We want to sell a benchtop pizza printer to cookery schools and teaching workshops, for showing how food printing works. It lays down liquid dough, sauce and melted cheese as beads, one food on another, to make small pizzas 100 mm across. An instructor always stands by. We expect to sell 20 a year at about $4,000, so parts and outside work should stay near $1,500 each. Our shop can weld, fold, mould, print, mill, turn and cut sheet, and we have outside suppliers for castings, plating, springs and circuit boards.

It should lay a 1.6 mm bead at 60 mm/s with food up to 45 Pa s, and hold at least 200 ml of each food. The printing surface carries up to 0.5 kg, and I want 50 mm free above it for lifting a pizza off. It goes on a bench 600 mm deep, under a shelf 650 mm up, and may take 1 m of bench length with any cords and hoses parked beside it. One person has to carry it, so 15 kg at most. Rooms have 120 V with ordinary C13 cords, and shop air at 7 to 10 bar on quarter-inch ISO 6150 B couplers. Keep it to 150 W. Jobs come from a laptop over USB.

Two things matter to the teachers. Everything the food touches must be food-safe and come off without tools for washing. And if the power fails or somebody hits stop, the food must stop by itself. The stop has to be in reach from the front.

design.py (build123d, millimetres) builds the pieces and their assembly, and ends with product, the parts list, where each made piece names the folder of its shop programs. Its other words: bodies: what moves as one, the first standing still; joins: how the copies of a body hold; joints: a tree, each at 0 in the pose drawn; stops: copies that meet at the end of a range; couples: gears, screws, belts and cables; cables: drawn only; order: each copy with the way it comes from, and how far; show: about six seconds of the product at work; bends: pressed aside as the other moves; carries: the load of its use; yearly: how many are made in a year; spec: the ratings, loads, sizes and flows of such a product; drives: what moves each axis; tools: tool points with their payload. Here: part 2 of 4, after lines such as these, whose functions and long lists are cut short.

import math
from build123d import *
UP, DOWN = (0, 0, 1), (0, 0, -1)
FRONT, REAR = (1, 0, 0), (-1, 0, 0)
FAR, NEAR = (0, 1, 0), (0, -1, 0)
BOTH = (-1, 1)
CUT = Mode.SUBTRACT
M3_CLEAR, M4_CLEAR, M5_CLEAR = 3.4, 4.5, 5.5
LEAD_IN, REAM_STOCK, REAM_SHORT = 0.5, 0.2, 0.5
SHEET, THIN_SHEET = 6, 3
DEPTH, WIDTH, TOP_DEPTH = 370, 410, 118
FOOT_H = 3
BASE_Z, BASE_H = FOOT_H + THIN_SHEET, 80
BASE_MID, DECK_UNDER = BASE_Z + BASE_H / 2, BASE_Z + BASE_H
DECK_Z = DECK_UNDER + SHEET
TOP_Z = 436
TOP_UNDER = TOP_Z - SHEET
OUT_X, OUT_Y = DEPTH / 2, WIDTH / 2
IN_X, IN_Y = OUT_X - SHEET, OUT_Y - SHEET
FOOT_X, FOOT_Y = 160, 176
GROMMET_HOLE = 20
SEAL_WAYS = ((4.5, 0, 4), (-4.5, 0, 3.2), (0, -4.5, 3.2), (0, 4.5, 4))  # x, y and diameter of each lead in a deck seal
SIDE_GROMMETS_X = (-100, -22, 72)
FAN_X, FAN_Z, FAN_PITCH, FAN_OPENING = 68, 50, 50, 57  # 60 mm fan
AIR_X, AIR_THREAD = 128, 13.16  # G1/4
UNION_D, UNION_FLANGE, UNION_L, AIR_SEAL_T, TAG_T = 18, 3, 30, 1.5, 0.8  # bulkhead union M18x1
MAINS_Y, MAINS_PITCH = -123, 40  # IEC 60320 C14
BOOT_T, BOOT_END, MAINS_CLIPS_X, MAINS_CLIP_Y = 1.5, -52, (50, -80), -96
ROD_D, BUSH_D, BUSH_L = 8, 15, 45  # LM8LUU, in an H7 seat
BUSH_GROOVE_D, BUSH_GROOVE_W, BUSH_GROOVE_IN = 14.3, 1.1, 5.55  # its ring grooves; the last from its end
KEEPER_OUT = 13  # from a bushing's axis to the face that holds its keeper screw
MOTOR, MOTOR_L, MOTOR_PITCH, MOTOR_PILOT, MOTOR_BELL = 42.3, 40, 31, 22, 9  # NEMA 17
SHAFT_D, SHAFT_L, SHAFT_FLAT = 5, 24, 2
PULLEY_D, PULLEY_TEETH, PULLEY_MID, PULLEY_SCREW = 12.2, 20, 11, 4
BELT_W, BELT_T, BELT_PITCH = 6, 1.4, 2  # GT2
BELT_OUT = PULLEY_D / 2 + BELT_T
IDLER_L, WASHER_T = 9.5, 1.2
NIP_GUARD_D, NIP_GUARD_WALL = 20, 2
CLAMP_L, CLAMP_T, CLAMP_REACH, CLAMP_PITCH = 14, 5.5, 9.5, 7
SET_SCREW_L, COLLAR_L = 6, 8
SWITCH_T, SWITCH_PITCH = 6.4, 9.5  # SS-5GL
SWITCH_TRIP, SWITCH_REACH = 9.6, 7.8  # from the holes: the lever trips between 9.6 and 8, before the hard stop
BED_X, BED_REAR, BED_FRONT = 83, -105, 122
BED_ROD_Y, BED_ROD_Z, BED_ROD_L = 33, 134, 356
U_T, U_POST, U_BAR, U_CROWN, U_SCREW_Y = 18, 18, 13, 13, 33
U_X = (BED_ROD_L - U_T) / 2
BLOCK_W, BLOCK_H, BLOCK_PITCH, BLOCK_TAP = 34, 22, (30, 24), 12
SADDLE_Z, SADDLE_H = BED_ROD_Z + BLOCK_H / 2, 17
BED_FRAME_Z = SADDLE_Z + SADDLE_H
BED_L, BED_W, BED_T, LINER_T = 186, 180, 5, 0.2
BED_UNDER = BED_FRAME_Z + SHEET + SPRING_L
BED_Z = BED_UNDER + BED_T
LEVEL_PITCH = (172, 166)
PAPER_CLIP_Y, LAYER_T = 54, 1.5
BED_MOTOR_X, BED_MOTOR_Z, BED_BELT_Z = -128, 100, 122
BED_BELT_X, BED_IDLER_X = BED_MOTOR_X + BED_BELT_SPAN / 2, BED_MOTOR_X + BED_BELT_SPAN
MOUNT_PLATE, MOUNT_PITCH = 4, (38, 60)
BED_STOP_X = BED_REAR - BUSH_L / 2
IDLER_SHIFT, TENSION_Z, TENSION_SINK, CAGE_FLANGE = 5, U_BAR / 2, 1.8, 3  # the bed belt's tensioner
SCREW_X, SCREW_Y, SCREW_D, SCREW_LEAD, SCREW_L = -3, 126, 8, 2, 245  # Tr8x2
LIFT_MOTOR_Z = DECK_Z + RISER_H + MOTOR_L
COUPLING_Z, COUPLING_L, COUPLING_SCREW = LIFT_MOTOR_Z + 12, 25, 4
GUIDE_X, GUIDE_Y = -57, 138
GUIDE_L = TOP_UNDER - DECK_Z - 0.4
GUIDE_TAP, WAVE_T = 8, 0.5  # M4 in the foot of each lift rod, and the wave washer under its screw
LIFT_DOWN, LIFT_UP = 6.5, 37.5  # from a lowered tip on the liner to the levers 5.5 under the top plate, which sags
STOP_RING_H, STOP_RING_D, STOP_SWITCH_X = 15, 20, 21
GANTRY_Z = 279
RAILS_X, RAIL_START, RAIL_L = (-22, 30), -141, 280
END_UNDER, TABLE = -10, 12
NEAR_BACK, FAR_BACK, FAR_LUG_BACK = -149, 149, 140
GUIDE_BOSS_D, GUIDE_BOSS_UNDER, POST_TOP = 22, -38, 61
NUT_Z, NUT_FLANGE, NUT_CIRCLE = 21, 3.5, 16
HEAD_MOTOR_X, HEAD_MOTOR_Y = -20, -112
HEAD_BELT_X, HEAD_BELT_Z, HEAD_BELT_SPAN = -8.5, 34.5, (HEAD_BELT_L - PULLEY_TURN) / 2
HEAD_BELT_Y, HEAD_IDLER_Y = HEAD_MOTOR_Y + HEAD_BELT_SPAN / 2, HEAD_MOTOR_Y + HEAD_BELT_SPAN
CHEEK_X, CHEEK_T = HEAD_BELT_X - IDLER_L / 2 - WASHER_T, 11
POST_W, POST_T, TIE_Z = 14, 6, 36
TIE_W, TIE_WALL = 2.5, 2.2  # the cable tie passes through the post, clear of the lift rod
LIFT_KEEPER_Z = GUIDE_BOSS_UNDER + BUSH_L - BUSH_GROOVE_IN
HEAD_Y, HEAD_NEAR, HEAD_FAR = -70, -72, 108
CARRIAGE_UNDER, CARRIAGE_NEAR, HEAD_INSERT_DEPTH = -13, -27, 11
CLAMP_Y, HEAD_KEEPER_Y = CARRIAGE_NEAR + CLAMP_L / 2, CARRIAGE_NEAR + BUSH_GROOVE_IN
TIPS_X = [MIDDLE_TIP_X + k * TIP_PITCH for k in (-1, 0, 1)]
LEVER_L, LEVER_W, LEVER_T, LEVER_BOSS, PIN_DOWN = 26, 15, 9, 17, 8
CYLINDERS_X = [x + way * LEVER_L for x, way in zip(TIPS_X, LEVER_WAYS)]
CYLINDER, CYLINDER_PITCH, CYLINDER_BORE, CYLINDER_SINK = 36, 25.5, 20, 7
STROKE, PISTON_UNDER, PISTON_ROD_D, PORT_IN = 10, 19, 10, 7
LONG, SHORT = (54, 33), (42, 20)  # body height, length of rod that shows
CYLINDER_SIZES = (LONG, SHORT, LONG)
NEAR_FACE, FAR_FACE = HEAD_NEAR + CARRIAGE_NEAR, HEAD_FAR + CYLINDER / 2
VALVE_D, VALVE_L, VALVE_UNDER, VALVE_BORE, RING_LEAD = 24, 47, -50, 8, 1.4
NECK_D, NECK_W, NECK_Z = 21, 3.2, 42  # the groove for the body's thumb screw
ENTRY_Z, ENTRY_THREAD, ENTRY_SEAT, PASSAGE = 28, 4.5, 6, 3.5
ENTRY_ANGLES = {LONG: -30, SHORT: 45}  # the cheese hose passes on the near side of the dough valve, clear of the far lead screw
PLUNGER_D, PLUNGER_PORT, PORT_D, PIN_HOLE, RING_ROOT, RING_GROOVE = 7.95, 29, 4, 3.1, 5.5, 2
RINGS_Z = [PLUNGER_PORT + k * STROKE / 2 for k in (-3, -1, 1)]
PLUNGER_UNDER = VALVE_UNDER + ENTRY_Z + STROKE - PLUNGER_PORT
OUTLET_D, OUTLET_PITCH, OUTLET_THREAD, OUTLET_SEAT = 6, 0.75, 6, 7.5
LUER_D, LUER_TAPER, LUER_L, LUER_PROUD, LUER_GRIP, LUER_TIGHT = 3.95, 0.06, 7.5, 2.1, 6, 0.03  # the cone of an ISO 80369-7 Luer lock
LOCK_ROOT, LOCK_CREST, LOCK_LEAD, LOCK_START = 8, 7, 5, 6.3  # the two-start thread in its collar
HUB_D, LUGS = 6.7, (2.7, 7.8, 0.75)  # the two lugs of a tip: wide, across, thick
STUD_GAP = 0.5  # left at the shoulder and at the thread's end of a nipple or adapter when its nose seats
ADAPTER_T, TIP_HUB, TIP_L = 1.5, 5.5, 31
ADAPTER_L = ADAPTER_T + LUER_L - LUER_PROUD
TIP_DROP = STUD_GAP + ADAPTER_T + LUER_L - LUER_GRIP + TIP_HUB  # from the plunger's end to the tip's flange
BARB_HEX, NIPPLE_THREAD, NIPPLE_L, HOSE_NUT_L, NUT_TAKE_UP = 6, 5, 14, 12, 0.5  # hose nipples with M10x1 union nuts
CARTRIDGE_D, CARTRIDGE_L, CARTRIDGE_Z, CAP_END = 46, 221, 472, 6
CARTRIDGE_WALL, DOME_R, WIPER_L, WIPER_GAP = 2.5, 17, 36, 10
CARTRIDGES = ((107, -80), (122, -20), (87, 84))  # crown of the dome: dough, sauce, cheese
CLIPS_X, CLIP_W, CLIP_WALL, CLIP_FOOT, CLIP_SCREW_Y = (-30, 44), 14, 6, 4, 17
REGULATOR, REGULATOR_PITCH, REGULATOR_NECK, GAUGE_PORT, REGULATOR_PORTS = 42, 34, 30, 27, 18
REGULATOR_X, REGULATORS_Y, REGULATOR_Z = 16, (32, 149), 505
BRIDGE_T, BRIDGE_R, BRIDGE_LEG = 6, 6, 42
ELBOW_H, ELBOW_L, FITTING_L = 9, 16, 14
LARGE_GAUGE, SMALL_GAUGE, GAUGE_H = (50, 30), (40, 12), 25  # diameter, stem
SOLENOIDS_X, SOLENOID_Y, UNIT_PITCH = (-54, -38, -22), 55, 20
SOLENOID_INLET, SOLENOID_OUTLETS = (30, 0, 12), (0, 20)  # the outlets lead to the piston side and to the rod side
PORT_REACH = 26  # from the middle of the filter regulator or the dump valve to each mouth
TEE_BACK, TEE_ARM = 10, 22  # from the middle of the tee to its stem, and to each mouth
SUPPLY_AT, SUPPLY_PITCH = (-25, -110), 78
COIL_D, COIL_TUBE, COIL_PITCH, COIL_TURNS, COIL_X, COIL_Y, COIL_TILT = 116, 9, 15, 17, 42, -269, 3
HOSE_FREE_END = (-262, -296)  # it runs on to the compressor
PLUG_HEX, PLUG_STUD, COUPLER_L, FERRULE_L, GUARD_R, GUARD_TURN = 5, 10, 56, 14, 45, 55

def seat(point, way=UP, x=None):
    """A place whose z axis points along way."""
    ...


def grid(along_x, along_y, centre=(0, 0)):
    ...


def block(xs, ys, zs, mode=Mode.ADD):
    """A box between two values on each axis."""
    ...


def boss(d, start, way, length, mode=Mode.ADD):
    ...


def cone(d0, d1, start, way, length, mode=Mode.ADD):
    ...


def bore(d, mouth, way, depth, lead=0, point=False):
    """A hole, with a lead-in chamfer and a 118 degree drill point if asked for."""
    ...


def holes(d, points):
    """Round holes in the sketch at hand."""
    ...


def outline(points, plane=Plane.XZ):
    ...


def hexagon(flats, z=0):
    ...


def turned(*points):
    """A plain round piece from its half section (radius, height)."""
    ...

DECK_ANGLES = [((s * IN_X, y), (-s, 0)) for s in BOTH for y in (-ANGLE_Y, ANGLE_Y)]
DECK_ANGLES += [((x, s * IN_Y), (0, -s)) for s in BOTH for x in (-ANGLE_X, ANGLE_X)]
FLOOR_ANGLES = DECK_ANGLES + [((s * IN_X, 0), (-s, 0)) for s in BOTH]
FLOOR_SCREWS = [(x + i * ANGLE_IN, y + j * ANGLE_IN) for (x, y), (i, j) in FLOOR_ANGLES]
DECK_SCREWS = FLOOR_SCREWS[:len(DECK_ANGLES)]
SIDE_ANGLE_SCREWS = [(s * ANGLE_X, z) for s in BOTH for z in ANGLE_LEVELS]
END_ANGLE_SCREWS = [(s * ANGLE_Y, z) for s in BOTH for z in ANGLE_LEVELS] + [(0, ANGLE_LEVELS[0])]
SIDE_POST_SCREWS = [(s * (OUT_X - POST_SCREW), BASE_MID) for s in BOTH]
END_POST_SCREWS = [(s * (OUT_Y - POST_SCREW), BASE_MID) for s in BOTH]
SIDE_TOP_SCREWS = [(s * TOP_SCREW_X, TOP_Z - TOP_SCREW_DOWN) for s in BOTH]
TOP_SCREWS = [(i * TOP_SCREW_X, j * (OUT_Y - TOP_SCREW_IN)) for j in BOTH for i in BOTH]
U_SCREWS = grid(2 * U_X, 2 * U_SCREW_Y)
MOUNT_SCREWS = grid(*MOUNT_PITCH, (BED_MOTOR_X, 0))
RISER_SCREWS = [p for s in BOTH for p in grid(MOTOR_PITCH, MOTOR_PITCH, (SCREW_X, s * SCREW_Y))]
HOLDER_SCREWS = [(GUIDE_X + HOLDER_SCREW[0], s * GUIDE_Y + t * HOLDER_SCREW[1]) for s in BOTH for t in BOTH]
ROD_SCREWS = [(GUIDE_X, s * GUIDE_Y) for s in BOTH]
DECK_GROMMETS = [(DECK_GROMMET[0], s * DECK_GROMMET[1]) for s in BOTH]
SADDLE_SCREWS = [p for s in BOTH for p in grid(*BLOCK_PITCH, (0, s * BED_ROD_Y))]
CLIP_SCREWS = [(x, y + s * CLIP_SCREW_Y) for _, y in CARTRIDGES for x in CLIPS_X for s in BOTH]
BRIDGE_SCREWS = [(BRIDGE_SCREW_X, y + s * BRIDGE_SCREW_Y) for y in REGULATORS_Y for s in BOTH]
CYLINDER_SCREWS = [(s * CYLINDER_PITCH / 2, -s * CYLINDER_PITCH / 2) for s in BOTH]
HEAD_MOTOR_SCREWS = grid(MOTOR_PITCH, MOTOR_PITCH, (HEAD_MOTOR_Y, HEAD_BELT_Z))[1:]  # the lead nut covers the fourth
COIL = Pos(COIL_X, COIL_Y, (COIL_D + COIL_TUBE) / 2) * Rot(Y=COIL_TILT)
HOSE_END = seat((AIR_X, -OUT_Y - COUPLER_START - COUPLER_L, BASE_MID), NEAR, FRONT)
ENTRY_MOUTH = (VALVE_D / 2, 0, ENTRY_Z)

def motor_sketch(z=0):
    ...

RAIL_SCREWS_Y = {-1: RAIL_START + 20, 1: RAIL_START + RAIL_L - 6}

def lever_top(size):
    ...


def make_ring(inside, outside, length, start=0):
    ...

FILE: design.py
def make_rod(d, length):
    with BuildPart() as rod:
        boss(d, (0, 0, 0), UP, length)
        chamfer(rod.edges().filter_by(GeomType.CIRCLE), d / 10)
    return rod.part


def make_lift_rod():
    shaft = make_rod(ROD_D, GUIDE_L)
    with BuildPart() as rod:
        add(shaft)
        bore(4, (0, 0, 0), UP, GUIDE_TAP)  # a screw through the deck holds it down when the gantry meets its upper collar
    return rod.part


def make_thumb_screw(length):
    with BuildPart() as screw:
        boss(12, (0, 0, 0), UP, 2.5)
        boss(3, (0, 0, 0), DOWN, length)
        ends = screw.edges().filter_by(GeomType.CIRCLE).sort_by(Axis.Z)
        chamfer([ends[0], ends[-1]], 0.3)
    return screw.part


def make_o_ring():
    with BuildPart() as ring:
        Torus((RING_ROOT + 1.5) / 2, 0.75)
    return ring.part


def make_cable_tie():
    """Round the stop post's outer wall and two leads; the origin is in the middle of the post's outer face."""
    with BuildPart() as tie:
        with BuildSketch():
            with Locations((0, TIE_WALL / 2 - 2)):
                RectangleRounded(POST_W + 2, TIE_WALL + 6, 1)
                Rectangle(POST_W, TIE_WALL + 4, mode=CUT)
            with Locations((POST_W / 2 + 2.5, 0)):
                Rectangle(4, 4)
        extrude(amount=TIE_W)
    return tie.part


def make_foot():
    return turned((0, 0), (10, 0), (8.4, -FOOT_H), (0, -FOOT_H))


def make_grommet():
    r = GROMMET_HOLE / 2
    return turned((r - 2, -2), (r + 1.5, -2), (r + 1.5, 0), (r, 0), (r, SHEET), (r + 1.5, SHEET), (r + 1.5, SHEET + 2), (r - 2, SHEET + 2))


def make_deck_seal(leads):
    """A split grommet whose membrane closes round each lead."""
    ring = make_grommet()
    with BuildPart() as seal:
        add(ring)
        boss(GROMMET_HOLE, (0, 0, SHEET), UP, 2)
        for x, y, d in SEAL_WAYS[:leads]:
            bore(d, (x, y, SHEET), UP, 2)
    return seal.part


def make_cable_clip():
    with BuildPart() as clip:
        block((-7, 7), (-7, 7), (0, 1.5))
        block((-3, 3), (-3, 3), (0, 7))
        bore(3, (-3, 0, 4), FRONT, 6)
    return clip.part


# ---------------------------------------------------------------- bought drive parts

def make_motor_front_bell():
    with BuildPart() as bell:
        extrude(motor_sketch(), -MOTOR_BELL)
        boss(MOTOR_PILOT, (0, 0, 0), UP, 2)
        bore(SHAFT_D + 0.05, (0, 0, 2), DOWN, MOTOR_BELL + 2)
        for x, y in grid(MOTOR_PITCH, MOTOR_PITCH):
            bore(3, (x, y, 0), DOWN, 5)
    return bell.part


def make_motor_stator():
    with BuildPart() as stator:
        extrude(motor_sketch(-MOTOR_BELL), 2 * MOTOR_BELL - MOTOR_L)
        bore(22.4, (0, 0, 0), DOWN, MOTOR_L)
    return stator.part


def make_motor_rear_bell():
    with BuildPart() as bell:
        extrude(motor_sketch(-MOTOR_L), MOTOR_BELL)
        block((MOTOR / 2, MOTOR / 2 + 6), (-8, 8), (1 - MOTOR_L, MOTOR_BELL - MOTOR_L))  # JST PH socket
        block((MOTOR / 2 + 1, MOTOR / 2 + 6), (-7, 7), (2.5 - MOTOR_L, 7.5 - MOTOR_L), CUT)
        bore(SHAFT_D + 0.05, (0, 0, -MOTOR_L), UP, MOTOR_BELL)
        for x, y in grid(MOTOR_PITCH, MOTOR_PITCH):
            bore(3, (x, y, -MOTOR_L), UP, 5)
    return bell.part


def make_motor_rotor():
    with BuildPart() as rotor:
        boss(SHAFT_D, (0, 0, SHAFT_L), DOWN, SHAFT_L + MOTOR_L - 1)
        chamfer(rotor.edges().sort_by(Axis.Z)[-1], 0.3)
        boss(22, (0, 0, -MOTOR_BELL - 0.1), DOWN, MOTOR_L - 2 * MOTOR_BELL - 0.2)
        block((SHAFT_FLAT, SHAFT_D), (-SHAFT_D, SHAFT_D), (6, SHAFT_L), CUT)
    return rotor.part


def make_pulley():
    r, low, high = PULLEY_D / 2, PULLEY_MID - 3.5, PULLEY_MID + 3.5
    with BuildPart() as pulley:
        revolve(outline([(SHAFT_D / 2, 0), (8, 0), (8, low), (r, low), (r, high), (8, high), (8, 16), (SHAFT_D / 2, 16)]), Axis.Z)
        with Locations((0, 0, PULLEY_MID)), PolarLocations(r, PULLEY_TEETH):
            Cylinder(0.6, high - low, mode=CUT)
        bore(3, (0, 0, PULLEY_SCREW), FRONT, 8)
    return pulley.part


def make_idler_wheel():
    r = PULLEY_D / 2
    return turned((4.05, -4.25), (9, -4.25), (9, -3.3), (r, -3.3), (r, 3.3), (9, 3.3), (9, 4.25), (4.05, 4.25),
                  (4.05, 1.55), (4.85, 1.55), (4.85, -1.55), (4.05, -1.55))


def make_idler_race():
    half = IDLER_L / 2
    return turned((2.55, -half), (4, -half), (4, -1.5), (4.8, -1.5), (4.8, 1.5), (4, 1.5), (4, half), (2.55, half))


def make_belt(centres, clamp_at):
    r, run = PULLEY_D / 2, int(centres / 2 / BELT_PITCH) - 2
    gaps = [clamp_at % BELT_PITCH + k * BELT_PITCH for k in range(-run, run)]
    teeth = [p for x in gaps for p in ((x - 0.55, r), (x - 0.35, r + 0.7), (x + 0.35, r + 0.7), (x + 0.55, r))]
    with BuildPart() as belt:
        with BuildSketch():
            SlotCenterToCenter(centres, 2 * BELT_OUT)
            SlotCenterToCenter(centres, PULLEY_D, mode=CUT)
            Polygon(*[(x, -y) for x, y in teeth], *reversed(teeth), align=None, mode=CUT)
        extrude(amount=BELT_W / 2, both=True)
    return belt.part


def make_ball_bushing():
    r, inside = BUSH_D / 2, ROD_D / 2 + 0.02
    root, half = BUSH_GROOVE_D / 2, BUSH_GROOVE_W / 2
    grooves = [p for z in (BUSH_GROOVE_IN, BUSH_L - BUSH_GROOVE_IN) for p in ((r, z - half), (root, z - half), (root, z + half), (r, z + half))]
    return turned((inside, 0), (r - 0.4, 0), (r, 0.4), *grooves, (r, BUSH_L - 0.4), (r - 0.4, BUSH_L), (inside, BUSH_L))


def make_coupling():
    with BuildPart() as coupling:
        boss(19, (0, 0, 0), UP, COUPLING_L)
        bore(SHAFT_D, (0, 0, 0), UP, COUPLING_L)
        bore(SCREW_D, (0, 0, COUPLING_L), DOWN, 12, LEAD_IN)
        for z in range(9, 17, 2):  # the helical slit
            revolve(outline([(6, z), (10, z), (10, z + 0.6), (6, z + 0.6)]), Axis.Z, mode=CUT)
        for z in (COUPLING_SCREW, COUPLING_L - COUPLING_SCREW):
            bore(3, (0, 0, z), FRONT, 10)
    return coupling.part


def make_lead_screw():
    r = SCREW_D / 2
    grooves = [p for z in range(14, SCREW_L - 2, SCREW_LEAD) for p in ((r, z), (r - 0.9, z + 0.6), (r, z + 1.2))]
    return turned((0, 0), (r - LEAD_IN, 0), (r, LEAD_IN), *grooves, (r, SCREW_L), (0, SCREW_L))


def make_lead_nut():
    with BuildPart() as nut:
        boss(22, (0, 0, 0), UP, NUT_FLANGE)
        boss(10.2, (0, 0, -1.5), UP, 15)
        Hole(SCREW_D / 2 + 0.05)
        with PolarLocations(NUT_CIRCLE / 2, 4):
            Hole(1.75)
    return nut.part


def make_collar():
    with BuildPart() as collar:
        boss(16, (0, 0, 0), UP, COLLAR_L)
        Hole(ROD_D / 2)
        bore(4, (0, 0, COLLAR_L / 2), REAR, 8)
    return collar.part


def make_switch_body():
    """The origin lies between the two holes; the lever is on the +y side."""
    with BuildPart() as switch:
        block((-9.9, 9.9), (-2.9, 7.3), (0, SWITCH_T))
        with GridLocations(SWITCH_PITCH, 0, 2, 1):
            Hole(1.2)
    return switch.part


def make_switch_lever():
    tip = SWITCH_TRIP
    with BuildPart() as lever:
        extrude(outline([(-9, 7.3), (-7, 7.3), (9, tip - 0.3), (9, tip), (-7, 7.6), (-9, 7.6)], Plane.XY.offset(1.4)), 3.6, dir=UP)
    return lever.part


# ---------------------------------------------------------------- bought air and food parts

def make_cylinder(size):
    height = size[0]
    with BuildPart() as body:
        with BuildSketch():
            RectangleRounded(CYLINDER, CYLINDER, 4)
            with Locations((0, -CYLINDER / 2)):
                Rectangle(14, 6, mode=CUT)
            Circle(CYLINDER / 2 - 1)  # the round barrel shows between two corner ribs
            holes(M5_CLEAR, CYLINDER_SCREWS)
        extrude(amount=height)
        floor = PISTON_UNDER - STROKE
        bore(CYLINDER_BORE, (0, 0, floor), UP, height - 2 * floor)
        bore(14, (0, 0, PORT_IN - 2), UP, height - 2 * PORT_IN + 4)
        bore(PISTON_ROD_D + 0.05, (0, 0, height), DOWN, floor)
        for x, y in CYLINDER_SCREWS:
            bore(9, (x, y, height), DOWN, CYLINDER_SINK)
        for z in (PORT_IN, height - PORT_IN):
            bore(5, (0, CYLINDER / 2, z), NEAR, 5)
            bore(2, (0, CYLINDER / 2, z), NEAR, CYLINDER / 2)
    return body.part


def make_piston_rod(size):
    height, top = size[0], sum(size)
    with BuildPart() as piston:
        boss(CYLINDER_BORE - 0.05, (0, 0, PISTON_UNDER), UP, height - 2 * PISTON_UNDER + STROKE)
        boss(PISTON_ROD_D, (0, 0, PISTON_UNDER), UP, top - PISTON_UNDER)
        bore(5, (0, 0, top), DOWN, 9)
    return piston.part


def make_push_fitting():
    return turned((1.25, -4), (2.5, -4), (2.5, 0), (5, 0), (5, FITTING_L - 3), (4, FITTING_L - 3), (4, FITTING_L - 2),
                  (5.5, FITTING_L - 2), (5.5, FITTING_L), (3.05, FITTING_L), (3.05, 3), (1.25, 3))


def make_push_elbow():
    with BuildPart() as elbow:
        boss(5, (0, 0, 0), DOWN, 4)
        boss(11, (0, 0, 0), UP, ELBOW_H + 6)
        boss(10, (0, 0, ELBOW_H), FRONT, ELBOW_L)
        bore(6.1, (ELBOW_L, 0, ELBOW_H), REAR, ELBOW_L + 2)
        bore(2.5, (0, 0, -4), UP, ELBOW_H + 4)
    return elbow.part


def nipple(start):
    """The half section of a nipple for 8 x 6 hose: the union nut's thread, the neck, the ridge and the cone."""
    steps = ((5, 0), (5, NIPPLE_THREAD), (3, NIPPLE_THREAD), (3, 9.6), (3.5, 9.6), (2.5, NIPPLE_L), (0, NIPPLE_L))
    return [(r, start + z) for r, z in steps]


def sealing_stud(d, pitch, length, seat_depth, way):
    """A thread with a plain nose that fills the tap's hole and seats on the drill's cone before the shoulder lands."""
    core, nose = d - pitch, seat_depth + STUD_GAP
    boss(d, (0, 0, 0), way, length)
    boss(core - 0.1, (0, 0, 0), way, nose)
    cone(core - 0.1, 0, Vector(way) * nose, way, 0.3 * core)


def make_hose_barb():
    with BuildPart() as barb:
        extrude(hexagon(12), BARB_HEX)
        revolve(outline([(0, BARB_HEX), *nipple(BARB_HEX)]), Axis.Z)
        sealing_stud(8, 1, ENTRY_THREAD, ENTRY_SEAT, DOWN)
        Hole(PASSAGE / 2)
    return barb.part


def make_nose_nut():
    # A union nut: its lip squeezes the hose's wall from 1 to 0.7 on the nipple's cone
    return turned((5, 0), (6.5, 0), (6.5, 10), (5.5, HOSE_NUT_L), (4, HOSE_NUT_L), (4, 9.9), (4.5, 9.3), (4.5, 6.5), (5, 6.5))


def make_hose_nut():
    with BuildPart() as nut:
        add(make_nose_nut())
        with Locations((0, 0, HOSE_NUT_L / 2)), PolarLocations(6.8, 16):
            Cylinder(0.6, HOSE_NUT_L, mode=CUT)
    return nut.part


def make_luer_adapter():
    with BuildPart() as adapter:
        boss(10.5, (0, 0, 0), DOWN, ADAPTER_L)
        bore(LOCK_ROOT, (0, 0, -ADAPTER_T), DOWN, ADAPTER_L)
        with BuildLine():
            Helix(LOCK_LEAD, 0.75 * LOCK_LEAD, LOCK_ROOT / 2, center=(0, 0, -LOCK_START))
        with BuildSketch(Plane.XZ), Locations((LOCK_ROOT / 2, -LOCK_START)):
            Rectangle(LOCK_ROOT - LOCK_CREST, 0.9)
        ridge = sweep(is_frenet=True, mode=Mode.PRIVATE)
        with PolarLocations(0, 2):
            add(ridge)
        cone(LUER_D + LUER_TAPER * LUER_L, LUER_D, (0, 0, -ADAPTER_T), DOWN, LUER_L)
        sealing_stud(OUTLET_D, OUTLET_PITCH, OUTLET_THREAD, OUTLET_SEAT, UP)
        Hole(1.4)
    return adapter.part


def make_tip():
    """The origin is on the flange; the lugs of the hub above it screw into the Luer lock."""
    r = (LUER_D - LUER_TIGHT) / 2
    inside = [(0.8, -TIP_L), (r, -8), (r, TIP_HUB - LUER_GRIP), (r + LUER_TAPER * LUER_GRIP / 2, TIP_HUB)]
    outside = [(HUB_D / 2, TIP_HUB), (HUB_D / 2, 0), (5.5, 0), (5.5, -1.2), (3.6, -1.2), (3.3, -8), (2.9, -8), (1.1, -TIP_L)]
    with BuildPart() as tip:
        revolve(outline(inside + outside), Axis.Z)
        with BuildSketch(Plane.XY.offset(TIP_HUB)):
            Circle(LUGS[1] / 2)
            Rectangle(LUGS[0], 2 * LUGS[1], mode=Mode.INTERSECT)
            Circle(HUB_D / 2 - 0.5, mode=CUT)
        extrude(amount=-LUGS[2])
        with Locations((0, 0, -4.5)), PolarLocations(3.6, 6):
            Box(1.4, 0.8, 7)  # grip ribs
    return tip.part


def make_cartridge():
    """The origin is the crown of the dome; the barrel runs to -z."""
    with BuildPart() as barrel:
        boss(CARTRIDGE_D, (0, 0, 0), DOWN, CARTRIDGE_L)
        fillet(barrel.edges().sort_by(Axis.Z)[-1], DOME_R)
        offset(amount=-CARTRIDGE_WALL, openings=barrel.faces().sort_by(Axis.Z)[0])
        revolve(outline([(0, 0), *nipple(0)]), Axis.Z)
        bore(4, (0, 0, -CARTRIDGE_WALL), UP, 20)
    return barrel.part


def make_cartridge_piston():
    # Air behind it pushes the food out
    with BuildPart() as piston:
        boss(CARTRIDGE_D - 2 * CARTRIDGE_WALL - 0.05, (0, 0, 0), UP, WIPER_L)
        fillet(piston.edges().sort_by(Axis.Z)[-1], DOME_R - 2)
        offset(amount=-1.5, openings=piston.faces().sort_by(Axis.Z)[0])
    return piston.part


def make_cartridge_cap():
    """The origin is on the outer face; the skirt runs to -z."""
    with BuildPart() as cap:
        boss(CARTRIDGE_D + 6, (0, 0, 0), DOWN, 25)
        fillet(cap.edges().sort_by(Axis.Z)[-1], 3)
        with Locations((0, 0, -13)), PolarLocations(CARTRIDGE_D / 2 + 3, 20):
            Box(2.4, 3, 18)
        bore(CARTRIDGE_D, (0, 0, -CAP_END), DOWN, 25)
        bore(5, (0, 0, 0), DOWN, CAP_END)
    return cap.part


def make_regulator_body():
    """The origin is on the mounting shoulder; the gauge port faces +x, and the inlet is the port at +y."""
    with BuildPart() as body:
        with BuildSketch():
            RectangleRounded(REGULATOR, REGULATOR, 4)
        extrude(amount=-REGULATOR)
        for x, y in grid(REGULATOR_PITCH, REGULATOR_PITCH):
            bore(4, (x, y, 0), DOWN, 10)
        bore(REGULATOR_NECK - 4, (0, 0, 0), DOWN, 8)
        bore(9.73, (REGULATOR / 2, 0, -GAUGE_PORT), REAR, 9)  # G1/8
        for s in BOTH:
            bore(5, (0, s * REGULATOR_PORTS / 2, -REGULATOR), UP, 6)
    return body.part


def make_regulator_bonnet():
    r = REGULATOR_NECK / 2
    return turned((0, -6), (r - 2, -6), (r - 2, 0), (r, 0), (r, 17), (r - 2, 19), (9, 19), (9, 44), (0, 44))


def make_regulator_lock_ring():
    return make_ring(18, 26, 3.5, 19)


def make_regulator_knob():
    with BuildPart() as knob:
        revolve(outline([(0, 44), (9, 44), (9, 22.5), (14, 22.5), (13, 50), (11, 52), (0, 52)]), Axis.Z)
        with Locations((0, 0, 41)), PolarLocations(14.6, 10):
            Cylinder(2.2, 26, mode=CUT)
    return knob.part


def make_gauge_case(size):
    d, stem = size
    with BuildPart() as case:
        boss(d, (0, 0, stem), UP, GAUGE_H)
        fillet(case.edges().sort_by(Axis.Z)[0], 3)
        extrude(hexagon(12), stem)
        boss(9.73, (0, 0, 0), DOWN, 7)  # G1/8
        bore(d - 3, (0, 0, stem + GAUGE_H), DOWN, 4)
    return case.part


def make_gauge_dial(size):
    d, face = size[0], size[1] + GAUGE_H - 2
    with BuildPart() as dial:
        boss(d - 3, (0, 0, face), DOWN, 2)
        with Locations((0, 0, face)), PolarLocations(d / 2 - 5, 11, start_angle=45, angular_range=297):
            Box(4, 0.6, 0.8, mode=CUT)
        extrude(outline([(-1, 4), (0, 7 - d / 2), (1, 4)], Plane.XY.offset(face)), 0.6, dir=UP)
        boss(4, (0, 0, face), UP, 1)
    return dial.part


def make_solenoid_valve():
    """Inlet and exhausts toward +x, outlets on top, coil toward -x. At rest it feeds the outlet next to the coil and vents the other."""
    end = SOLENOID_INLET[0]
    with BuildPart() as valve:
        block((-15, end), (-7.5, 7.5), (0, 24))
        block((-42, -15), (-7, 7), (1, 27))
        for x in SOLENOID_OUTLETS:
            boss(11, (x, 0, 24), UP, 10)
            bore(6.1, (x, 0, 34), DOWN, 10)
        bore(6.1, SOLENOID_INLET, REAR, 12)
        for z in (4, 20):
            boss(7, (end, 0, z), FRONT, 8)  # throttle silencer
        for s in BOTH:
            bore(3, (s * UNIT_PITCH / 2, 0, 0), UP, 5)
    return valve.part


def make_triple_branch():
    """The inlet faces -y, the three outlets up."""
    with BuildPart() as branch:
        boss(17, (0, -24, 0), FAR, 50)
        fillet(branch.edges().filter_by(GeomType.CIRCLE), 2)
        for y in (-14, 0, 14):
            boss(13, (0, y, 0), UP, 22)
            bore(6.1, (0, y, 22), DOWN, 22)
        bore(8.1, (0, -24, 0), FAR, 44)
    return branch.part


def make_air_tee():
    # Its stem, along -z, sits in the filter regulator's outlet; the branch faces +x
    with BuildPart() as tee:
        boss(8, (0, 0, 0), DOWN, 12)
        boss(14, (0, 0, 0), UP, TEE_BACK + TEE_ARM)
        boss(13, (0, 0, TEE_BACK), FRONT, TEE_ARM)
        Hole(3)
        bore(6, (0, 0, TEE_BACK), FRONT, TEE_ARM)
        bore(8.1, (0, 0, TEE_BACK + TEE_ARM), DOWN, 12)
        bore(8.1, (TEE_ARM, 0, TEE_BACK), REAR, 12)
    return tee.part


def make_dump_valve():
    with BuildPart() as valve:
        block((-11, 11), (-16, 16), (0, 28))
        block((-11, 11), (-14, 14), (28, 58))
        boss(14, (0, -PORT_REACH, 16), FAR, 2 * PORT_REACH)
        boss(10, (0, 0, 16), FRONT, 24)  # exhaust silencer
        for s in BOTH:
            bore(8.1, (0, s * PORT_REACH, 16), (0, -s, 0), 12)
            bore(3, (0, s * UNIT_PITCH / 2, 0), UP, 5)
    return valve.part


def make_manifold():
    with BuildPart() as manifold:
        block((-10, 10), (-30, 19), (0, 26))
        boss(14, (0, 0, 26), UP, 26)  # relief valve
        for y in (-20, -5, 10):
            boss(13, (0, y, 16), REAR, 20)
            bore(6.1, (-20, y, 16), FRONT, 14)
        bore(8.1, (0, -30, 16), FAR, 12)
        for s in BOTH:
            bore(3, (0, s * UNIT_PITCH / 2, 0), UP, 5)
    return manifold.part


def make_filter_regulator():
    """Its back lies on z = 0 and the inlet faces -y; the bowl hangs toward +x."""
    with BuildPart() as body:
        boss(28, (16, 0, 16), FRONT, 50)
        fillet(body.edges().sort_by(Axis.X)[-1], 8)
        boss(8, (66, 0, 16), FRONT, 12)  # drain
        block((-16, 16), (-16, 16), (0, 32))
        boss(26, (-16, 0, 16), REAR, 44)  # knob
        boss(27, (0, 0, 32), UP, 14)  # gauge
        bore(24, (0, 0, 46), DOWN, 2)
        boss(14, (0, -PORT_REACH, 16), FAR, 2 * PORT_REACH)
        for s in BOTH:
            bore(8.1, (0, s * PORT_REACH, 16), (0, -s, 0), 12)
            bore(3, (0, s * UNIT_PITCH / 2, 0), UP, 5)
    return body.part


def make_bulkhead_union():
    """The flange lies on the panel at z = 0."""
    with BuildPart() as union:
        extrude(hexagon(24), UNION_FLANGE)
        boss(UNION_D, (0, 0, 0), DOWN, 14)
        boss(14, (0, 0, 0), DOWN, UNION_L)
        bore(AIR_THREAD, (0, 0, UNION_FLANGE), DOWN, 12)
        bore(8.1, (0, 0, -UNION_L), UP, 16)
        Hole(3)
    return union.part


def make_earth_tag():
    with BuildPart() as tag:
        boss(28, (0, 0, 0), UP, TAG_T)
        block((-19, 0), (-3.15, 3.15), (0, TAG_T))
        block((-19, TAG_T - 19), (-3.15, 3.15), (0, 9))  # 6.3 mm blade
        Hole(UNION_D / 2 + 0.15)
    return tag.part


def make_inlet_plug():
    with BuildPart() as plug:
        boss(AIR_THREAD, (0, 0, 0), DOWN, PLUG_STUD)
        extrude(hexagon(17), PLUG_HEX)
        boss(11, (0, 0, PLUG_HEX), UP, 22)  # ISO 6150 B nose
        Hole(2.75)
    return plug.part


def make_quick_coupler():
    with BuildPart() as coupler:
        revolve(outline([(0, 0), (11, 0), (12.5, 1.5), (12.5, 8), (11.5, 9), (11.5, 12), (13, 13), (13, 16), (12, 17), (13, 18),
                         (13, 21), (11, 24), (11, 32), (7, 32), (7, COUPLER_L), (0, COUPLER_L)]), Axis.Z)
        extrude(hexagon(20, 32), 16)
        extrude(hexagon(17, COUPLER_L), -6)
        bore(11, (0, 0, 0), UP, 22, 1)
        bore(10, (0, 0, COUPLER_L), DOWN, 8)
        Hole(2.75)
    return coupler.part


def along_guard(turn):
    """A place on the bent wire guard of the hose end."""
    return Pos(-GUARD_R, 0, FERRULE_L) * Rot(Y=-turn) * Pos(GUARD_R, 0, 0)


def make_hose_end():
    with BuildPart() as end:
        boss(10, (0, 0, 0), DOWN, 7)
        boss(13, (0, 0, 0), UP, FERRULE_L)
        Hole(2.75)
        with BuildSketch(Plane(along_guard(0))):
            Circle(5)
        revolve(axis=Axis((-GUARD_R, 0, FERRULE_L), NEAR), revolution_arc=GUARD_TURN)
        with Locations(*[along_guard(turn) for turn in range(3, GUARD_TURN, 5)]):
            Cylinder(6.2, 1.6)
    return end.part


def make_coiled_hose():
    """The coil lies along -x from the origin, in half turns; its tail swings round to the hose end."""
    mouth, r = Plane(COIL.inverse() * HOSE_END * along_guard(GUARD_TURN)), COIL_D / 2
    quarters = [Vector(-COIL_PITCH * k / 4, -r, 0).rotate(Axis.X, -90 * k) for k in range(4 * COIL_TURNS + 3)]
    free_end = (COIL.inverse() * Pos(*HOSE_FREE_END, COIL_TUBE / 2 + 1)).position
    with BuildLine() as path:
        Spline(mouth.origin, quarters[0], tangents=(mouth.z_dir, UP))
        for k in range(0, len(quarters) - 1, 2):
            ThreePointArc(*quarters[k:k + 3])
        Spline(quarters[-1], free_end, tangents=(DOWN, NEAR))
    with BuildPart() as hose:
        with BuildSketch(mouth):
            Circle(COIL_TUBE / 2)
        sweep(path=path.wire(), clean=False)
    return hose.part


# ---------------------------------------------------------------- bought electrics and small goods

def make_power_supply():
    with BuildPart() as supply:
        block((-79.5, 79.5), (-48.5, 48.5), (0, 30))
        block((65, 79.5), (-47, 47), (16, 30), CUT)  # terminal strip
        with Locations((72, 0, 19)), GridLocations(0, 9.5, 1, 8):
            Box(12, 1.2, 6)
        with Locations((-8, 0, 30)), GridLocations(10, 42, 12, 2):
            Box(4, 32, 2, mode=CUT)
        for s in BOTH:
            bore(3, (s * SUPPLY_PITCH / 2, 0, 0), UP, 4)
    return supply.part


def make_fan():
    with BuildPart() as fan:
        with BuildSketch():
            RectangleRounded(60, 60, 4)
            holes(FAN_OPENING, [(0, 0)])
            holes(M3_CLEAR, grid(FAN_PITCH, FAN_PITCH))
        extrude(amount=15)
        boss(25, (0, 0, 1), UP, 14)
        with Locations((0, 0, 14)), PolarLocations(20, 4):
            Box(19, 3, 2)
        with Locations((0, 0, 6.5)), PolarLocations(19, 7):
            Box(16, 13, 1, rotation=(40, 0, 0))
    return fan.part


def make_fan_guard():
    with BuildPart() as guard:
        with BuildSketch():
            for r in (29.5, 22, 14.5):
                Circle(r)
                Circle(r - 2.5, mode=CUT)
            Circle(7)
            for turn in (45, -45):
                Rectangle(FAN_PITCH * math.sqrt(2), 2.5, rotation=turn)
            with GridLocations(FAN_PITCH, FAN_PITCH, 2, 2):
                Circle(4)
                Circle(M3_CLEAR / 2, mode=CUT)
        extrude(amount=2)
    return guard.part


def mains_pins(thickness, mode=Mode.ADD):
    """The three blades of IEC 60320 C14; the plug's contacts grip them."""
    for x, y in ((-7, -2), (0, 2), (7, -2)):
        block((x - thickness / 2, x + thickness / 2), (y - 2, y + 2), (-11, 2), mode)


def make_mains_inlet():
    """The flange lies behind the panel at z = 0."""
    with BuildPart() as inlet:
        with BuildSketch():
            SlotOverall(50, 22)
            holes(M3_CLEAR, [(s * MAINS_PITCH / 2, 0) for s in BOTH])
        extrude(amount=-3)
        block((-13, 13), (-9.5, 9.5), (-14, SHEET))
        block((-11.5, 11.5), (-8, 8), (-11, SHEET), CUT)
        mains_pins(2)
        with Locations((0, 0, -17)), GridLocations(7, 0, 3, 1):
            Box(0.8, 4.8, 6)
    return inlet.part


def make_inlet_boot():
    # The inlet's screws hold it over the tabs and their receptacles
    with BuildPart() as boot:
        with BuildSketch(Plane.XY.offset(-3)):
            SlotOverall(50, 22)
            holes(M3_CLEAR, [(s * MAINS_PITCH / 2, 0) for s in BOTH])
        extrude(amount=-BOOT_T)
        block((-14.5, 14.5), (-11, 11), (-42, -3))
        boss(13, (0, 0, BOOT_END), UP, 10)
        block((-13.3, 13.3), (-9.8, 9.8), (BOOT_T - 42, -3), CUT)
        bore(10.5, (0, 0, BOOT_END), UP, 12)
    return boot.part


def make_mains_plug():
    with BuildPart() as plug:
        for z, size in ((SHEET, (25, 18, 3)), (SHEET + 22, (23, 16, 3)), (SHEET + 32, (13, 12, 4))):
            with BuildSketch(Plane.XY.offset(z)):
                RectangleRounded(*size)
        loft(ruled=True)
        block((-11.5, 11.5), (-8, 8), (-10, SHEET))
        mains_pins(1.94, CUT)
        cone(11, 8, (0, 0, SHEET + 32), UP, 14)
    return plug.part


def make_stop_button():
    return turned((0, -36), (10, -36), (10, -14), (11, -14), (11, 0), (15, 0), (15, 8), (9, 8), (9, 16), (20, 16), (20, 22), (14, 27), (0, 28))


def make_usb_socket():
    with BuildPart() as socket:
        revolve(outline([(0, -22), (11, -22), (11, 0), (14, 0), (13, 3), (0, 3)]), Axis.Z)
        block((-4.2, 4.2), (-3.9, 3.9), (-8, 3), CUT)  # USB B
    return socket.part


def make_fuse_holder():
    return turned((0, -36), (5, -36), (5, -13), (6, -13), (6, 0), (8, 0), (8, 3), (6, 3), (6, 10), (0, 10))


def make_mains_switch():
    return turned((0, -30), (5.5, -30), (5.5, -13), (6, -13), (6, 0), (8, 0), (7, 3), (4.5, 3), (4.5, 7), (0, 7))


def make_liner():
    with BuildPart() as liner:
        Box(BED_L - 2, BED_W - 24, LINER_T, align=(Align.CENTER, Align.CENTER, Align.MIN))
    return liner.part


JAW = (BED_T + LINER_T) / 2


def make_binder_clip():
    """The origin is the middle of the bed's edge; +x points away from the bed."""
    half = [(0.6, 4), (-9, JAW), (-11, JAW), (-11, JAW + 0.4), (-9, JAW + 0.4), (1, 4.4)]
    with BuildPart() as clip:
        extrude(outline(half + [(x, -z) for x, z in reversed(half)]), 9.5, both=True)
        for s in BOTH:
            boss(1.8, (-10, -4, s * (JAW + 1.1)), FAR, 8)
    return clip.part


def make_clip_handle():
    with BuildPart() as handle:
        with BuildLine() as wire:
            FilletPolyline((0, 4.6), (7, 4.6), (15, 2.5), (24, 7), (24, -7), (15, -2.5), (7, -4.6), (0, -4.6), radius=3)
        with BuildSketch(Plane((0, 4.6, 0), z_dir=FRONT)):
            Circle(0.6)
        sweep(path=wire.line)
    return handle.part


MAP = [(-24, -46), (-4, -50), (12, -40), (16, -16), (28, -4), (18, 8), (18, 26), (30, 36), (12, 36), (-6, 44), (-26, 54), (-14, 30), (-24, 14)]


def make_pizza_layer(size, height):
    """The printed pizza, in the shape of a map."""
    with BuildPart() as layer:
        with BuildSketch() as shape:
            add(outline([(x * size, y * size) for x, y in MAP], Plane.XY))
            fillet(shape.vertices(), 2 * size)
        extrude(amount=height, dir=UP)
    return layer.part


# ---------------------------------------------------------------- where each copy stands

PLACES = {}


def place(piece, *spots):
    """Notes where further copies of a piece stand, and gives their names."""
    known = PLACES.setdefault(piece, [])
    known.extend(spots)
    return [f"{piece}-{k + 1}" for k in range(len(known) - len(spots), len(known))]


def where(copy):
    piece, _, number = copy.rpartition("-")
    return PLACES[piece][int(number) - 1]


def unit(pieces, spot):
    """The parts of one bought unit, which share an origin."""
    return [place(piece, spot)[0] for piece in pieces]


def level(points, z, way=UP, on=Pos()):
    return [on * seat((x, y, z), way) for x, y in points]


def on_side(points, side, y=OUT_Y, way=1):
    return [seat((x, side * y, z), (0, side * way, 0), FRONT) for x, z in points]


def on_end(points, end, x=OUT_X, way=1):
    return [seat((end * x, y, z), (end * way, 0, 0), FAR) for y, z in points]

def sunk(copies, depth):
    return [where(copy) * Pos(0, 0, -depth) for copy in copies]


def radial(centre, way, radius):
    """The place of a set screw whose tip bears at that radius."""
    return seat(Vector(centre) + Vector(way) * (radius + SET_SCREW_L), way)


def keepers(grooves, way):
    """Cone-point screws that enter the ring grooves of bushings, and their inserts."""
    screws = place("Keeper screw", *[groove * radial((0, 0, 0), way, BUSH_GROOVE_D / 2) for groove in grooves])
    return screws, place("Insert M3", *sunk(screws, BUSH_GROOVE_D / 2 + SET_SCREW_L - KEEPER_OUT))


def homing_switch(spot):
    screws = level([(s * SWITCH_PITCH / 2, 0) for s in BOTH], SWITCH_T, on=spot)
    return unit(("Switch body", "Switch lever"), spot), place("Switch screw", *screws)


def belt_clamp(spot):
    screws = level([(s * CLAMP_PITCH / 2, CLAMP_REACH) for s in BOTH], CLAMP_T, on=spot)
    return place("Belt clamp", spot), place("Tapping screw", *screws)


def belt_pulley(spot):
    return place("Pulley", spot), place("Set screw", spot * radial((0, 0, PULLEY_SCREW), FRONT, SHAFT_FLAT))


MOTOR_PARTS = ("Motor front bell", "Motor stator", "Motor rear bell", "Motor rotor")
IDLER_PARTS = ("Idler race", "Idler wheel")
REGULATOR_PARTS = ("Regulator body", "Regulator bonnet", "Regulator lock ring", "Regulator knob")
BED, GANTRY, HEAD = Pos(BED_X, 0, 0), Pos(0, 0, GANTRY_Z), Pos(0, HEAD_Y, GANTRY_Z)

# Frame
deck = place("Deck", Pos(0, 0, DECK_UNDER))
side_panels = place("Near panel", seat((0, -IN_Y, 0), NEAR, FRONT)) + place("Far panel", seat((0, OUT_Y, 0), NEAR, FRONT))
end_panels = place("Rear panel", seat((-OUT_X, 0, 0), FRONT, FAR)) + place("Front panel", seat((IN_X, 0, 0), FRONT, FAR))
top_plate = place("Top plate", Pos(0, 0, TOP_UNDER))
bottom_cover = place("Bottom cover", Pos(0, 0, FOOT_H))
feet = place("Foot", *level(grid(2 * FOOT_X, 2 * FOOT_Y), FOOT_H))
posts = place("Corner post", *[Pos(x, y, BASE_Z) * Rot(Z=turn) for (x, y), turn in zip(grid(DEPTH, WIDTH), (180, 90, 270, 0))])
top_brackets = place("Top bracket", *[seat((0, s * OUT_Y, TOP_Z), UP, (s, 0, 0)) for s in BOTH])
deck_angles = place("Inner angle", *[seat((*at, DECK_UNDER), DOWN, (*way, 0)) for at, way in DECK_ANGLES])
floor_angles = place("Inner angle", *[seat((*at, BASE_Z), UP, (*way, 0)) for at, way in FLOOR_ANGLES])
deck_screws = place("Tapping screw", *level(DECK_SCREWS, DECK_Z))
wall_screws = place("Tapping screw", *[p for s in BOTH for p in on_end(END_ANGLE_SCREWS, s) + on_side(SIDE_ANGLE_SCREWS, s)])
upper_wall_screws = [copy for copy in wall_screws if where(copy).position.Z > BASE_MID]
lower_wall_screws = [copy for copy in wall_screws if where(copy).position.Z < BASE_MID]
floor_screws = place("Short tapping screw", *level(FLOOR_SCREWS, FOOT_H, DOWN))
post_screws = place("Frame screw", *[p for s in BOTH for p in on_end(END_POST_SCREWS, s) + on_side(SIDE_POST_SCREWS, s)])
neck_screws = place("Frame screw", *[p for s in BOTH for p in on_side(SIDE_TOP_SCREWS, s)])
top_screws = place("Frame screw", *level(TOP_SCREWS, TOP_Z))
post_inserts = place("Insert M5", *sunk(post_screws, SHEET))
top_inserts = place("Insert M5", *sunk(neck_screws + top_screws, SHEET))
deck_seals = [place(f"{side} deck seal", Pos(*at, DECK_UNDER))[0] for side, at in zip(("Near", "Far"), DECK_GROMMETS)]
side_grommets = place("Grommet", *on_side([(x, BASE_MID) for x in SIDE_GROMMETS_X], 1, IN_Y))

# Bed axis
u_brackets = place("U bracket", *[seat((s * U_X, 0, DECK_Z), UP, (s, 0, 0)) for s in BOTH])
u_screws = (place("Bracket screw", *level(U_SCREWS[:2], DECK_UNDER, DOWN))
            + place("Cage screw", *level(U_SCREWS[2:], DECK_UNDER - CAGE_FLANGE, DOWN)))
bed_rods = place("Bed rod", *[seat((-BED_ROD_L / 2, s * BED_ROD_Y, BED_ROD_Z), FRONT) for s in BOTH])
bed_rod_screws = place("Set screw", *[radial((x, y, BED_ROD_Z), UP, ROD_D / 2) for x, y in grid(2 * U_X, 2 * BED_ROD_Y)])
u_inserts = place("Insert M3", *sunk(bed_rod_screws, 0))
bed_mount = place("Bed motor mount", Pos(BED_MOTOR_X, 0, DECK_Z))
bed_mount_screws = place("Tapping screw", *level(MOUNT_SCREWS, DECK_UNDER, DOWN))
bed_motor = unit(MOTOR_PARTS, Pos(BED_MOTOR_X, 0, BED_MOTOR_Z))
bed_motor_screws = place("Motor screw", *level(grid(MOTOR_PITCH, MOTOR_PITCH), MOUNT_PLATE, on=where(bed_motor[0])))
bed_pulley, bed_pulley_screw = belt_pulley(Pos(BED_MOTOR_X, 0, BED_BELT_Z - PULLEY_MID))
idler_stand = place("Idler stand", Pos(BED_IDLER_X, 0, DECK_Z))
bed_idler = unit(IDLER_PARTS, Pos(BED_IDLER_X, 0, BED_BELT_Z))
idler_bolt = place("Idler bolt", Pos(BED_IDLER_X, 0, BED_BELT_Z + IDLER_L / 2))
idler_washers = place("Washer M5", *[seat((BED_IDLER_X, 0, z), DOWN, FRONT) for z in (BED_BELT_Z - IDLER_L / 2, DECK_UNDER)])
idler_nut = place("Lock nut M5", *sunk(idler_washers[1:], -WASHER_T))
nut_cage = place("Nut cage", Pos(BED_IDLER_X, 0, DECK_UNDER))
tension_screw = place("Tension screw", seat((U_X + U_T / 2 - TENSION_SINK, 0, DECK_Z + TENSION_Z), FRONT))
tension_insert = place("Insert M3", where(idler_stand[0]) * seat((NIP_GUARD_D / 2 + NIP_GUARD_WALL - 0.3, 0, TENSION_Z), FRONT))
bed_belt = place("Bed belt", Pos(BED_BELT_X, 0, BED_BELT_Z))
bed_switch, bed_switch_screws = homing_switch(seat((BED_STOP_X - SWITCH_REACH, BED_ROD_Y, BED_ROD_Z - BLOCK_H / 2 - 2), UP, NEAR))
bed_blocks = place("Bearing block", *[BED * Pos(0, s * BED_ROD_Y, BED_ROD_Z) for s in BOTH])
bed_bushings = place("Ball bushing", *[where(copy) * seat((-BUSH_L / 2, 0, 0), FRONT) for copy in bed_blocks])
bed_bushing_screws = place("Set screw", *[where(copy) * radial((0, 0, 0), FAR, BUSH_D / 2) for copy in bed_blocks])
saddle = place("Bed saddle", BED * Pos(0, 0, SADDLE_Z))
bed_clamp, bed_clamp_screws = belt_clamp(BED * seat((0, BELT_OUT, BED_BELT_Z), NEAR, REAR))
bed_frame = place("Bed frame", BED * Pos(0, 0, BED_FRAME_Z))
saddle_screws = place("Saddle screw", *level(SADDLE_SCREWS, BED_FRAME_Z + SHEET, on=BED))
bed_springs = place("Bed spring", *level(grid(*LEVEL_PITCH), BED_FRAME_Z + SHEET, on=BED))
bed_plate = place("Bed plate", BED * Pos(0, 0, BED_UNDER))
level_screws = place("Levelling screw", *level(grid(*LEVEL_PITCH), BED_Z, on=BED))
level_nuts = place("Thumb nut", *level(grid(*LEVEL_PITCH), BED_FRAME_Z, DOWN, BED))
liner = place("Liner", BED * Pos(0, 0, BED_Z))
paper_clips = []
for x, y in grid(BED_L, 2 * PAPER_CLIP_Y):
    edge = BED * seat((x, y, BED_UNDER + JAW), UP, (x, 0, 0))
    handles = [edge * Pos(-10, 0, s * (JAW + 1.1)) * Rot(Y=-s * 8) for s in BOTH]
    paper_clips.append(place("Binder clip", edge) + place("Clip handle", *handles))
pizza = [place(layer, BED * Pos(-6, 2, BED_Z + LINER_T + k * LAYER_T))[0] for k, layer in enumerate(("Dough", "Sauce", "Cheese"))]

# Lift
risers = place("Motor riser", *[Pos(SCREW_X, s * SCREW_Y, DECK_Z) for s in BOTH])
lift_motors = [unit(MOTOR_PARTS, seat((SCREW_X, s * SCREW_Y, LIFT_MOTOR_Z), UP, (0, s, 0))) for s in BOTH]
riser_screws = place("Riser screw", *level(RISER_SCREWS, DECK_UNDER, DOWN))
couplings = place("Coupling", *[seat((SCREW_X, s * SCREW_Y, COUPLING_Z), UP, (0, s, 0)) for s in BOTH])
shaft_screws = place("Set screw", *[where(c) * radial((0, 0, COUPLING_SCREW), FRONT, SHAFT_FLAT) for c in couplings])
spindle_screws = place("Set screw", *[where(c) * radial((0, 0, COUPLING_L - COUPLING_SCREW), FRONT, SCREW_D / 2) for c in couplings])
lead_screws = place("Lead screw", *sunk(couplings, 12 - COUPLING_L))
lower_holders = place("Rod holder", *[Pos(GUIDE_X, s * GUIDE_Y, DECK_Z) for s in BOTH])
upper_holders = place("Rod holder", *[seat((GUIDE_X, s * GUIDE_Y, TOP_UNDER), DOWN, FRONT) for s in BOTH])
lower_holder_screws = place("Tapping screw", *level(HOLDER_SCREWS, DECK_UNDER, DOWN))
upper_holder_screws = place("Tapping screw", *level(HOLDER_SCREWS, TOP_Z))
guide_rods = place("Lift rod", *map(where, lower_holders))
rod_washers = place("Wave washer M4", *level(ROD_SCREWS, DECK_UNDER, DOWN))
rod_screws = place("Rod screw", *sunk(rod_washers, -WAVE_T))
stop_rings = place("Stop ring", *[GANTRY * Pos(GUIDE_X, s * GUIDE_Y, GUIDE_BOSS_UNDER - LIFT_DOWN) for s in BOTH])
stop_ring_screws = place("Set screw", *[where(copy) * radial((0, 0, -STOP_RING_H / 2), REAR, ROD_D / 2) for copy in stop_rings])
stop_ring_inserts = place("Insert M3", *sunk(stop_ring_screws, 0.3))
lift_switches, lift_switch_screws = zip(*[homing_switch(where(copy) * seat((STOP_SWITCH_X, 0, -SWITCH_REACH), FAR, REAR)) for copy in stop_rings])
COLLAR_UNDER = GUIDE_BOSS_UNDER - LIFT_DOWN - STOP_RING_H - COLLAR_L
COLLARS = ((-1, COLLAR_UNDER), (1, COLLAR_UNDER), (-1, POST_TOP + LIFT_UP), (1, TABLE + LIFT_UP))  # under the rings, then the upper stops
collars = place("Stop collar", *[GANTRY * Pos(GUIDE_X, s * GUIDE_Y, z) for s, z in COLLARS])
collar_screws = place("Collar screw", *[where(copy) * radial((0, 0, COLLAR_L / 2), REAR, ROD_D / 2) for copy in collars])

# Gantry
end_blocks = place("Motor end block", GANTRY) + place("Idler end block", GANTRY)
lift_bushings = place("Ball bushing", *[GANTRY * seat((GUIDE_X, s * GUIDE_Y, GUIDE_BOSS_UNDER + BUSH_L), DOWN) for s in BOTH])
lift_keepers, lift_keeper_inserts = keepers([GANTRY * Pos(GUIDE_X, s * GUIDE_Y, LIFT_KEEPER_Z) for s in BOTH], REAR)
cable_tie = place("Cable tie", GANTRY * Pos(GUIDE_X + POST_W / 2, NEAR_BACK, TIE_Z))
lead_nuts = place("Lead nut", *[GANTRY * Pos(SCREW_X, s * SCREW_Y, NUT_Z) for s in BOTH])
lead_nut_screws = place("Short tapping screw", *level(grid(NUT_CIRCLE, 2 * SCREW_Y, (SCREW_X, 0)), NUT_Z + NUT_FLANGE, on=GANTRY))
rails = place("Gantry rod", *[GANTRY * seat((x, RAIL_START, 0), FAR) for x in RAILS_X])
rail_screws = place("Set screw", *[GANTRY * radial((x, RAIL_SCREWS_Y[s], 0), DOWN, ROD_D / 2) for s in BOTH for x in RAILS_X])
rail_inserts = place("Insert M3", *sunk(rail_screws, 0))
head_motor = unit(MOTOR_PARTS, GANTRY * seat((HEAD_MOTOR_X, HEAD_MOTOR_Y, HEAD_BELT_Z), FRONT, UP))
head_motor_screws = place("Motor screw", *[GANTRY * seat((HEAD_MOTOR_X + MOUNT_PLATE, y, z), FRONT) for y, z in HEAD_MOTOR_SCREWS])
head_pulley, head_pulley_screw = belt_pulley(GANTRY * seat((HEAD_BELT_X + PULLEY_MID, HEAD_MOTOR_Y, HEAD_BELT_Z), REAR, UP))
head_idler = unit(IDLER_PARTS, GANTRY * seat((HEAD_BELT_X, HEAD_IDLER_Y, HEAD_BELT_Z), FRONT))
head_idler_screw = place("Idler screw", *sunk(head_idler[:1], -IDLER_L / 2))
head_idler_washers = place("Washer M5", *[GANTRY * seat((x, HEAD_IDLER_Y, HEAD_BELT_Z), REAR) for x in (CHEEK_X + WASHER_T, CHEEK_X - CHEEK_T)])
head_idler_nut = place("Lock nut M5", *sunk(head_idler_washers[1:], -WASHER_T))
head_belt = place("Head belt", GANTRY * seat((HEAD_BELT_X, HEAD_BELT_Y, HEAD_BELT_Z), FRONT, FAR))
head_switch, head_switch_screws = homing_switch(GANTRY * Pos(RAILS_X[1], NEAR_FACE - SWITCH_REACH, TABLE))

# Head
carriage = place("Head carriage", HEAD)
head_bushings = place("Ball bushing", *[HEAD * seat((x, CARRIAGE_NEAR + BUSH_L, 0), NEAR) for x in RAILS_X])
head_keepers, head_keeper_inserts = keepers([HEAD * Pos(x, HEAD_KEEPER_Y, 0) for x in RAILS_X], DOWN)
head_clamp, head_clamp_screws = belt_clamp(HEAD * seat((HEAD_BELT_X, CLAMP_Y, HEAD_BELT_Z - BELT_OUT), UP, NEAR))


def food_valve(tip, tip_x, cylinder_x, size):
    """One valve with its cylinder, lever and tip."""
    kind = "Long" if size == LONG else "Short"
    body, foot = HEAD * Pos(tip_x, 0, VALVE_UNDER) * Rot(Z=ENTRY_ANGLES[size]), HEAD * Pos(cylinder_x, 0, TABLE)
    stem, top = HEAD * Pos(tip_x, 0, PLUNGER_UNDER), lever_top(size)
    barb, neck = body * seat(ENTRY_MOUTH, FRONT, UP) * Pos(0, 0, STUD_GAP), HEAD * seat((tip_x, 0, VALVE_UNDER + NECK_Z), NEAR)
    screw, wall = ("Valve screw", CYLINDER / 2) if size == LONG else ("Long valve screw", -CARRIAGE_NEAR)
    return {
        "body": place("Valve body", body),
        "body screw": place(screw, neck * Pos(0, 0, NECK_D / 2 + THUMB_SCREWS[screw])),
        "body insert": place("Insert M3", neck * Pos(0, 0, wall)),
        "barb": place("Hose barb", barb),
        "hose nut": place("Hose nut", barb * Pos(0, 0, BARB_HEX + NUT_TAKE_UP)),
        "adapter": place("Luer adapter", stem * Pos(0, 0, -STUD_GAP)),
        "tip": place(tip, stem * Pos(0, 0, -TIP_DROP)),
        "cylinder": place(f"{kind} cylinder", foot),
        "inserts": place("Insert M5", *level(CYLINDER_SCREWS, 0, on=foot)),
        "cylinder screws": place(f"{kind} cylinder screw", *level(CYLINDER_SCREWS, size[0] - CYLINDER_SINK, on=foot)),
        "fittings": place("Push fitting", *[foot * seat((0, CYLINDER / 2, z), FAR) for z in (PORT_IN, size[0] - PORT_IN)]),
        "piston": place(f"{kind} piston rod", foot),
        "lever": place("Valve lever", HEAD * seat((tip_x, 0, top), UP, (cylinder_x - tip_x, 0, 0))),
        "lever screw": place("Lever screw", HEAD * Pos(cylinder_x, 0, top)),
        "plunger": place(f"{kind} plunger", stem),
        "pin": place("Lever pin", HEAD * seat((tip_x, LEVER_W / 2, top - PIN_DOWN), FAR)),
        "rings": place("Plunger ring", *[stem * Pos(0, 0, z) for z in RINGS_Z]),
    }


FOODS = ("cheese", "dough", "sauce")  # rear to front
MOVING = ("piston", "lever", "lever screw", "plunger", "pin", "rings", "adapter", "tip")
# For washing, two thumb screws free a valve: with the bed run aside it drops out whole, and no wet part passes the carriage
THUMB_SCREWS = {"Valve screw": 10, "Long valve screw": 20, "Lever pin": 16}
valves = {food: food_valve(*row) for food, *row in zip(FOODS, ("Wide tip", "Wide tip", "Sauce tip"), TIPS_X, CYLINDERS_X, CYLINDER_SIZES)}

# Cartridges and regulators
clips = place("Cartridge clip", *[seat((x, y, TOP_Z), FRONT, FAR) for _, y in CARTRIDGES for x in CLIPS_X])
clip_foams = place("Clip foam", *[where(copy) * Pos(0, CARTRIDGE_Z - TOP_Z, 0) for copy in clips])
clip_screws = place("Tapping screw", *level(CLIP_SCREWS, TOP_UNDER, DOWN))
cartridges = {}
for food, (x, y) in zip(("dough", "sauce", "cheese"), CARTRIDGES):
    crown, tail = seat((x, y, CARTRIDGE_Z), FRONT), seat((x - CARTRIDGE_L - CAP_END, y, CARTRIDGE_Z), REAR)
    cartridges[food] = (place(f"{food.title()} cartridge", crown) + place("Cartridge piston", crown * Pos(0, 0, WIPER_GAP - CARTRIDGE_L))
                        + place("Cartridge cap", tail) + place("Push fitting", tail) + place("Nose nut", crown * Pos(0, 0, NUT_TAKE_UP)))
bridge = place("Regulator bracket", Pos(0, 0, TOP_Z))
bridge_screws = place("Bracket bolt", *level(BRIDGE_SCREWS, TOP_UNDER, DOWN))
bridge_nuts = place("Lock nut M4", *level(BRIDGE_SCREWS, TOP_Z + BRIDGE_T))
PORTS = [(0, s * REGULATOR_PORTS / 2, -REGULATOR) for s in BOTH]
GAUGE_SEAT = seat((REGULATOR / 2, 0, -GAUGE_PORT), FRONT, DOWN)
top_regulators = [unit(REGULATOR_PARTS, Pos(REGULATOR_X, y, REGULATOR_Z)) for y in REGULATORS_Y]
top_gauges = [unit(("Small gauge", "Small dial"), where(parts[0]) * GAUGE_SEAT) for parts in top_regulators]
top_elbows = place("Push elbow", *[where(parts[0]) * seat(port, DOWN, REAR) for parts in top_regulators for port in PORTS])
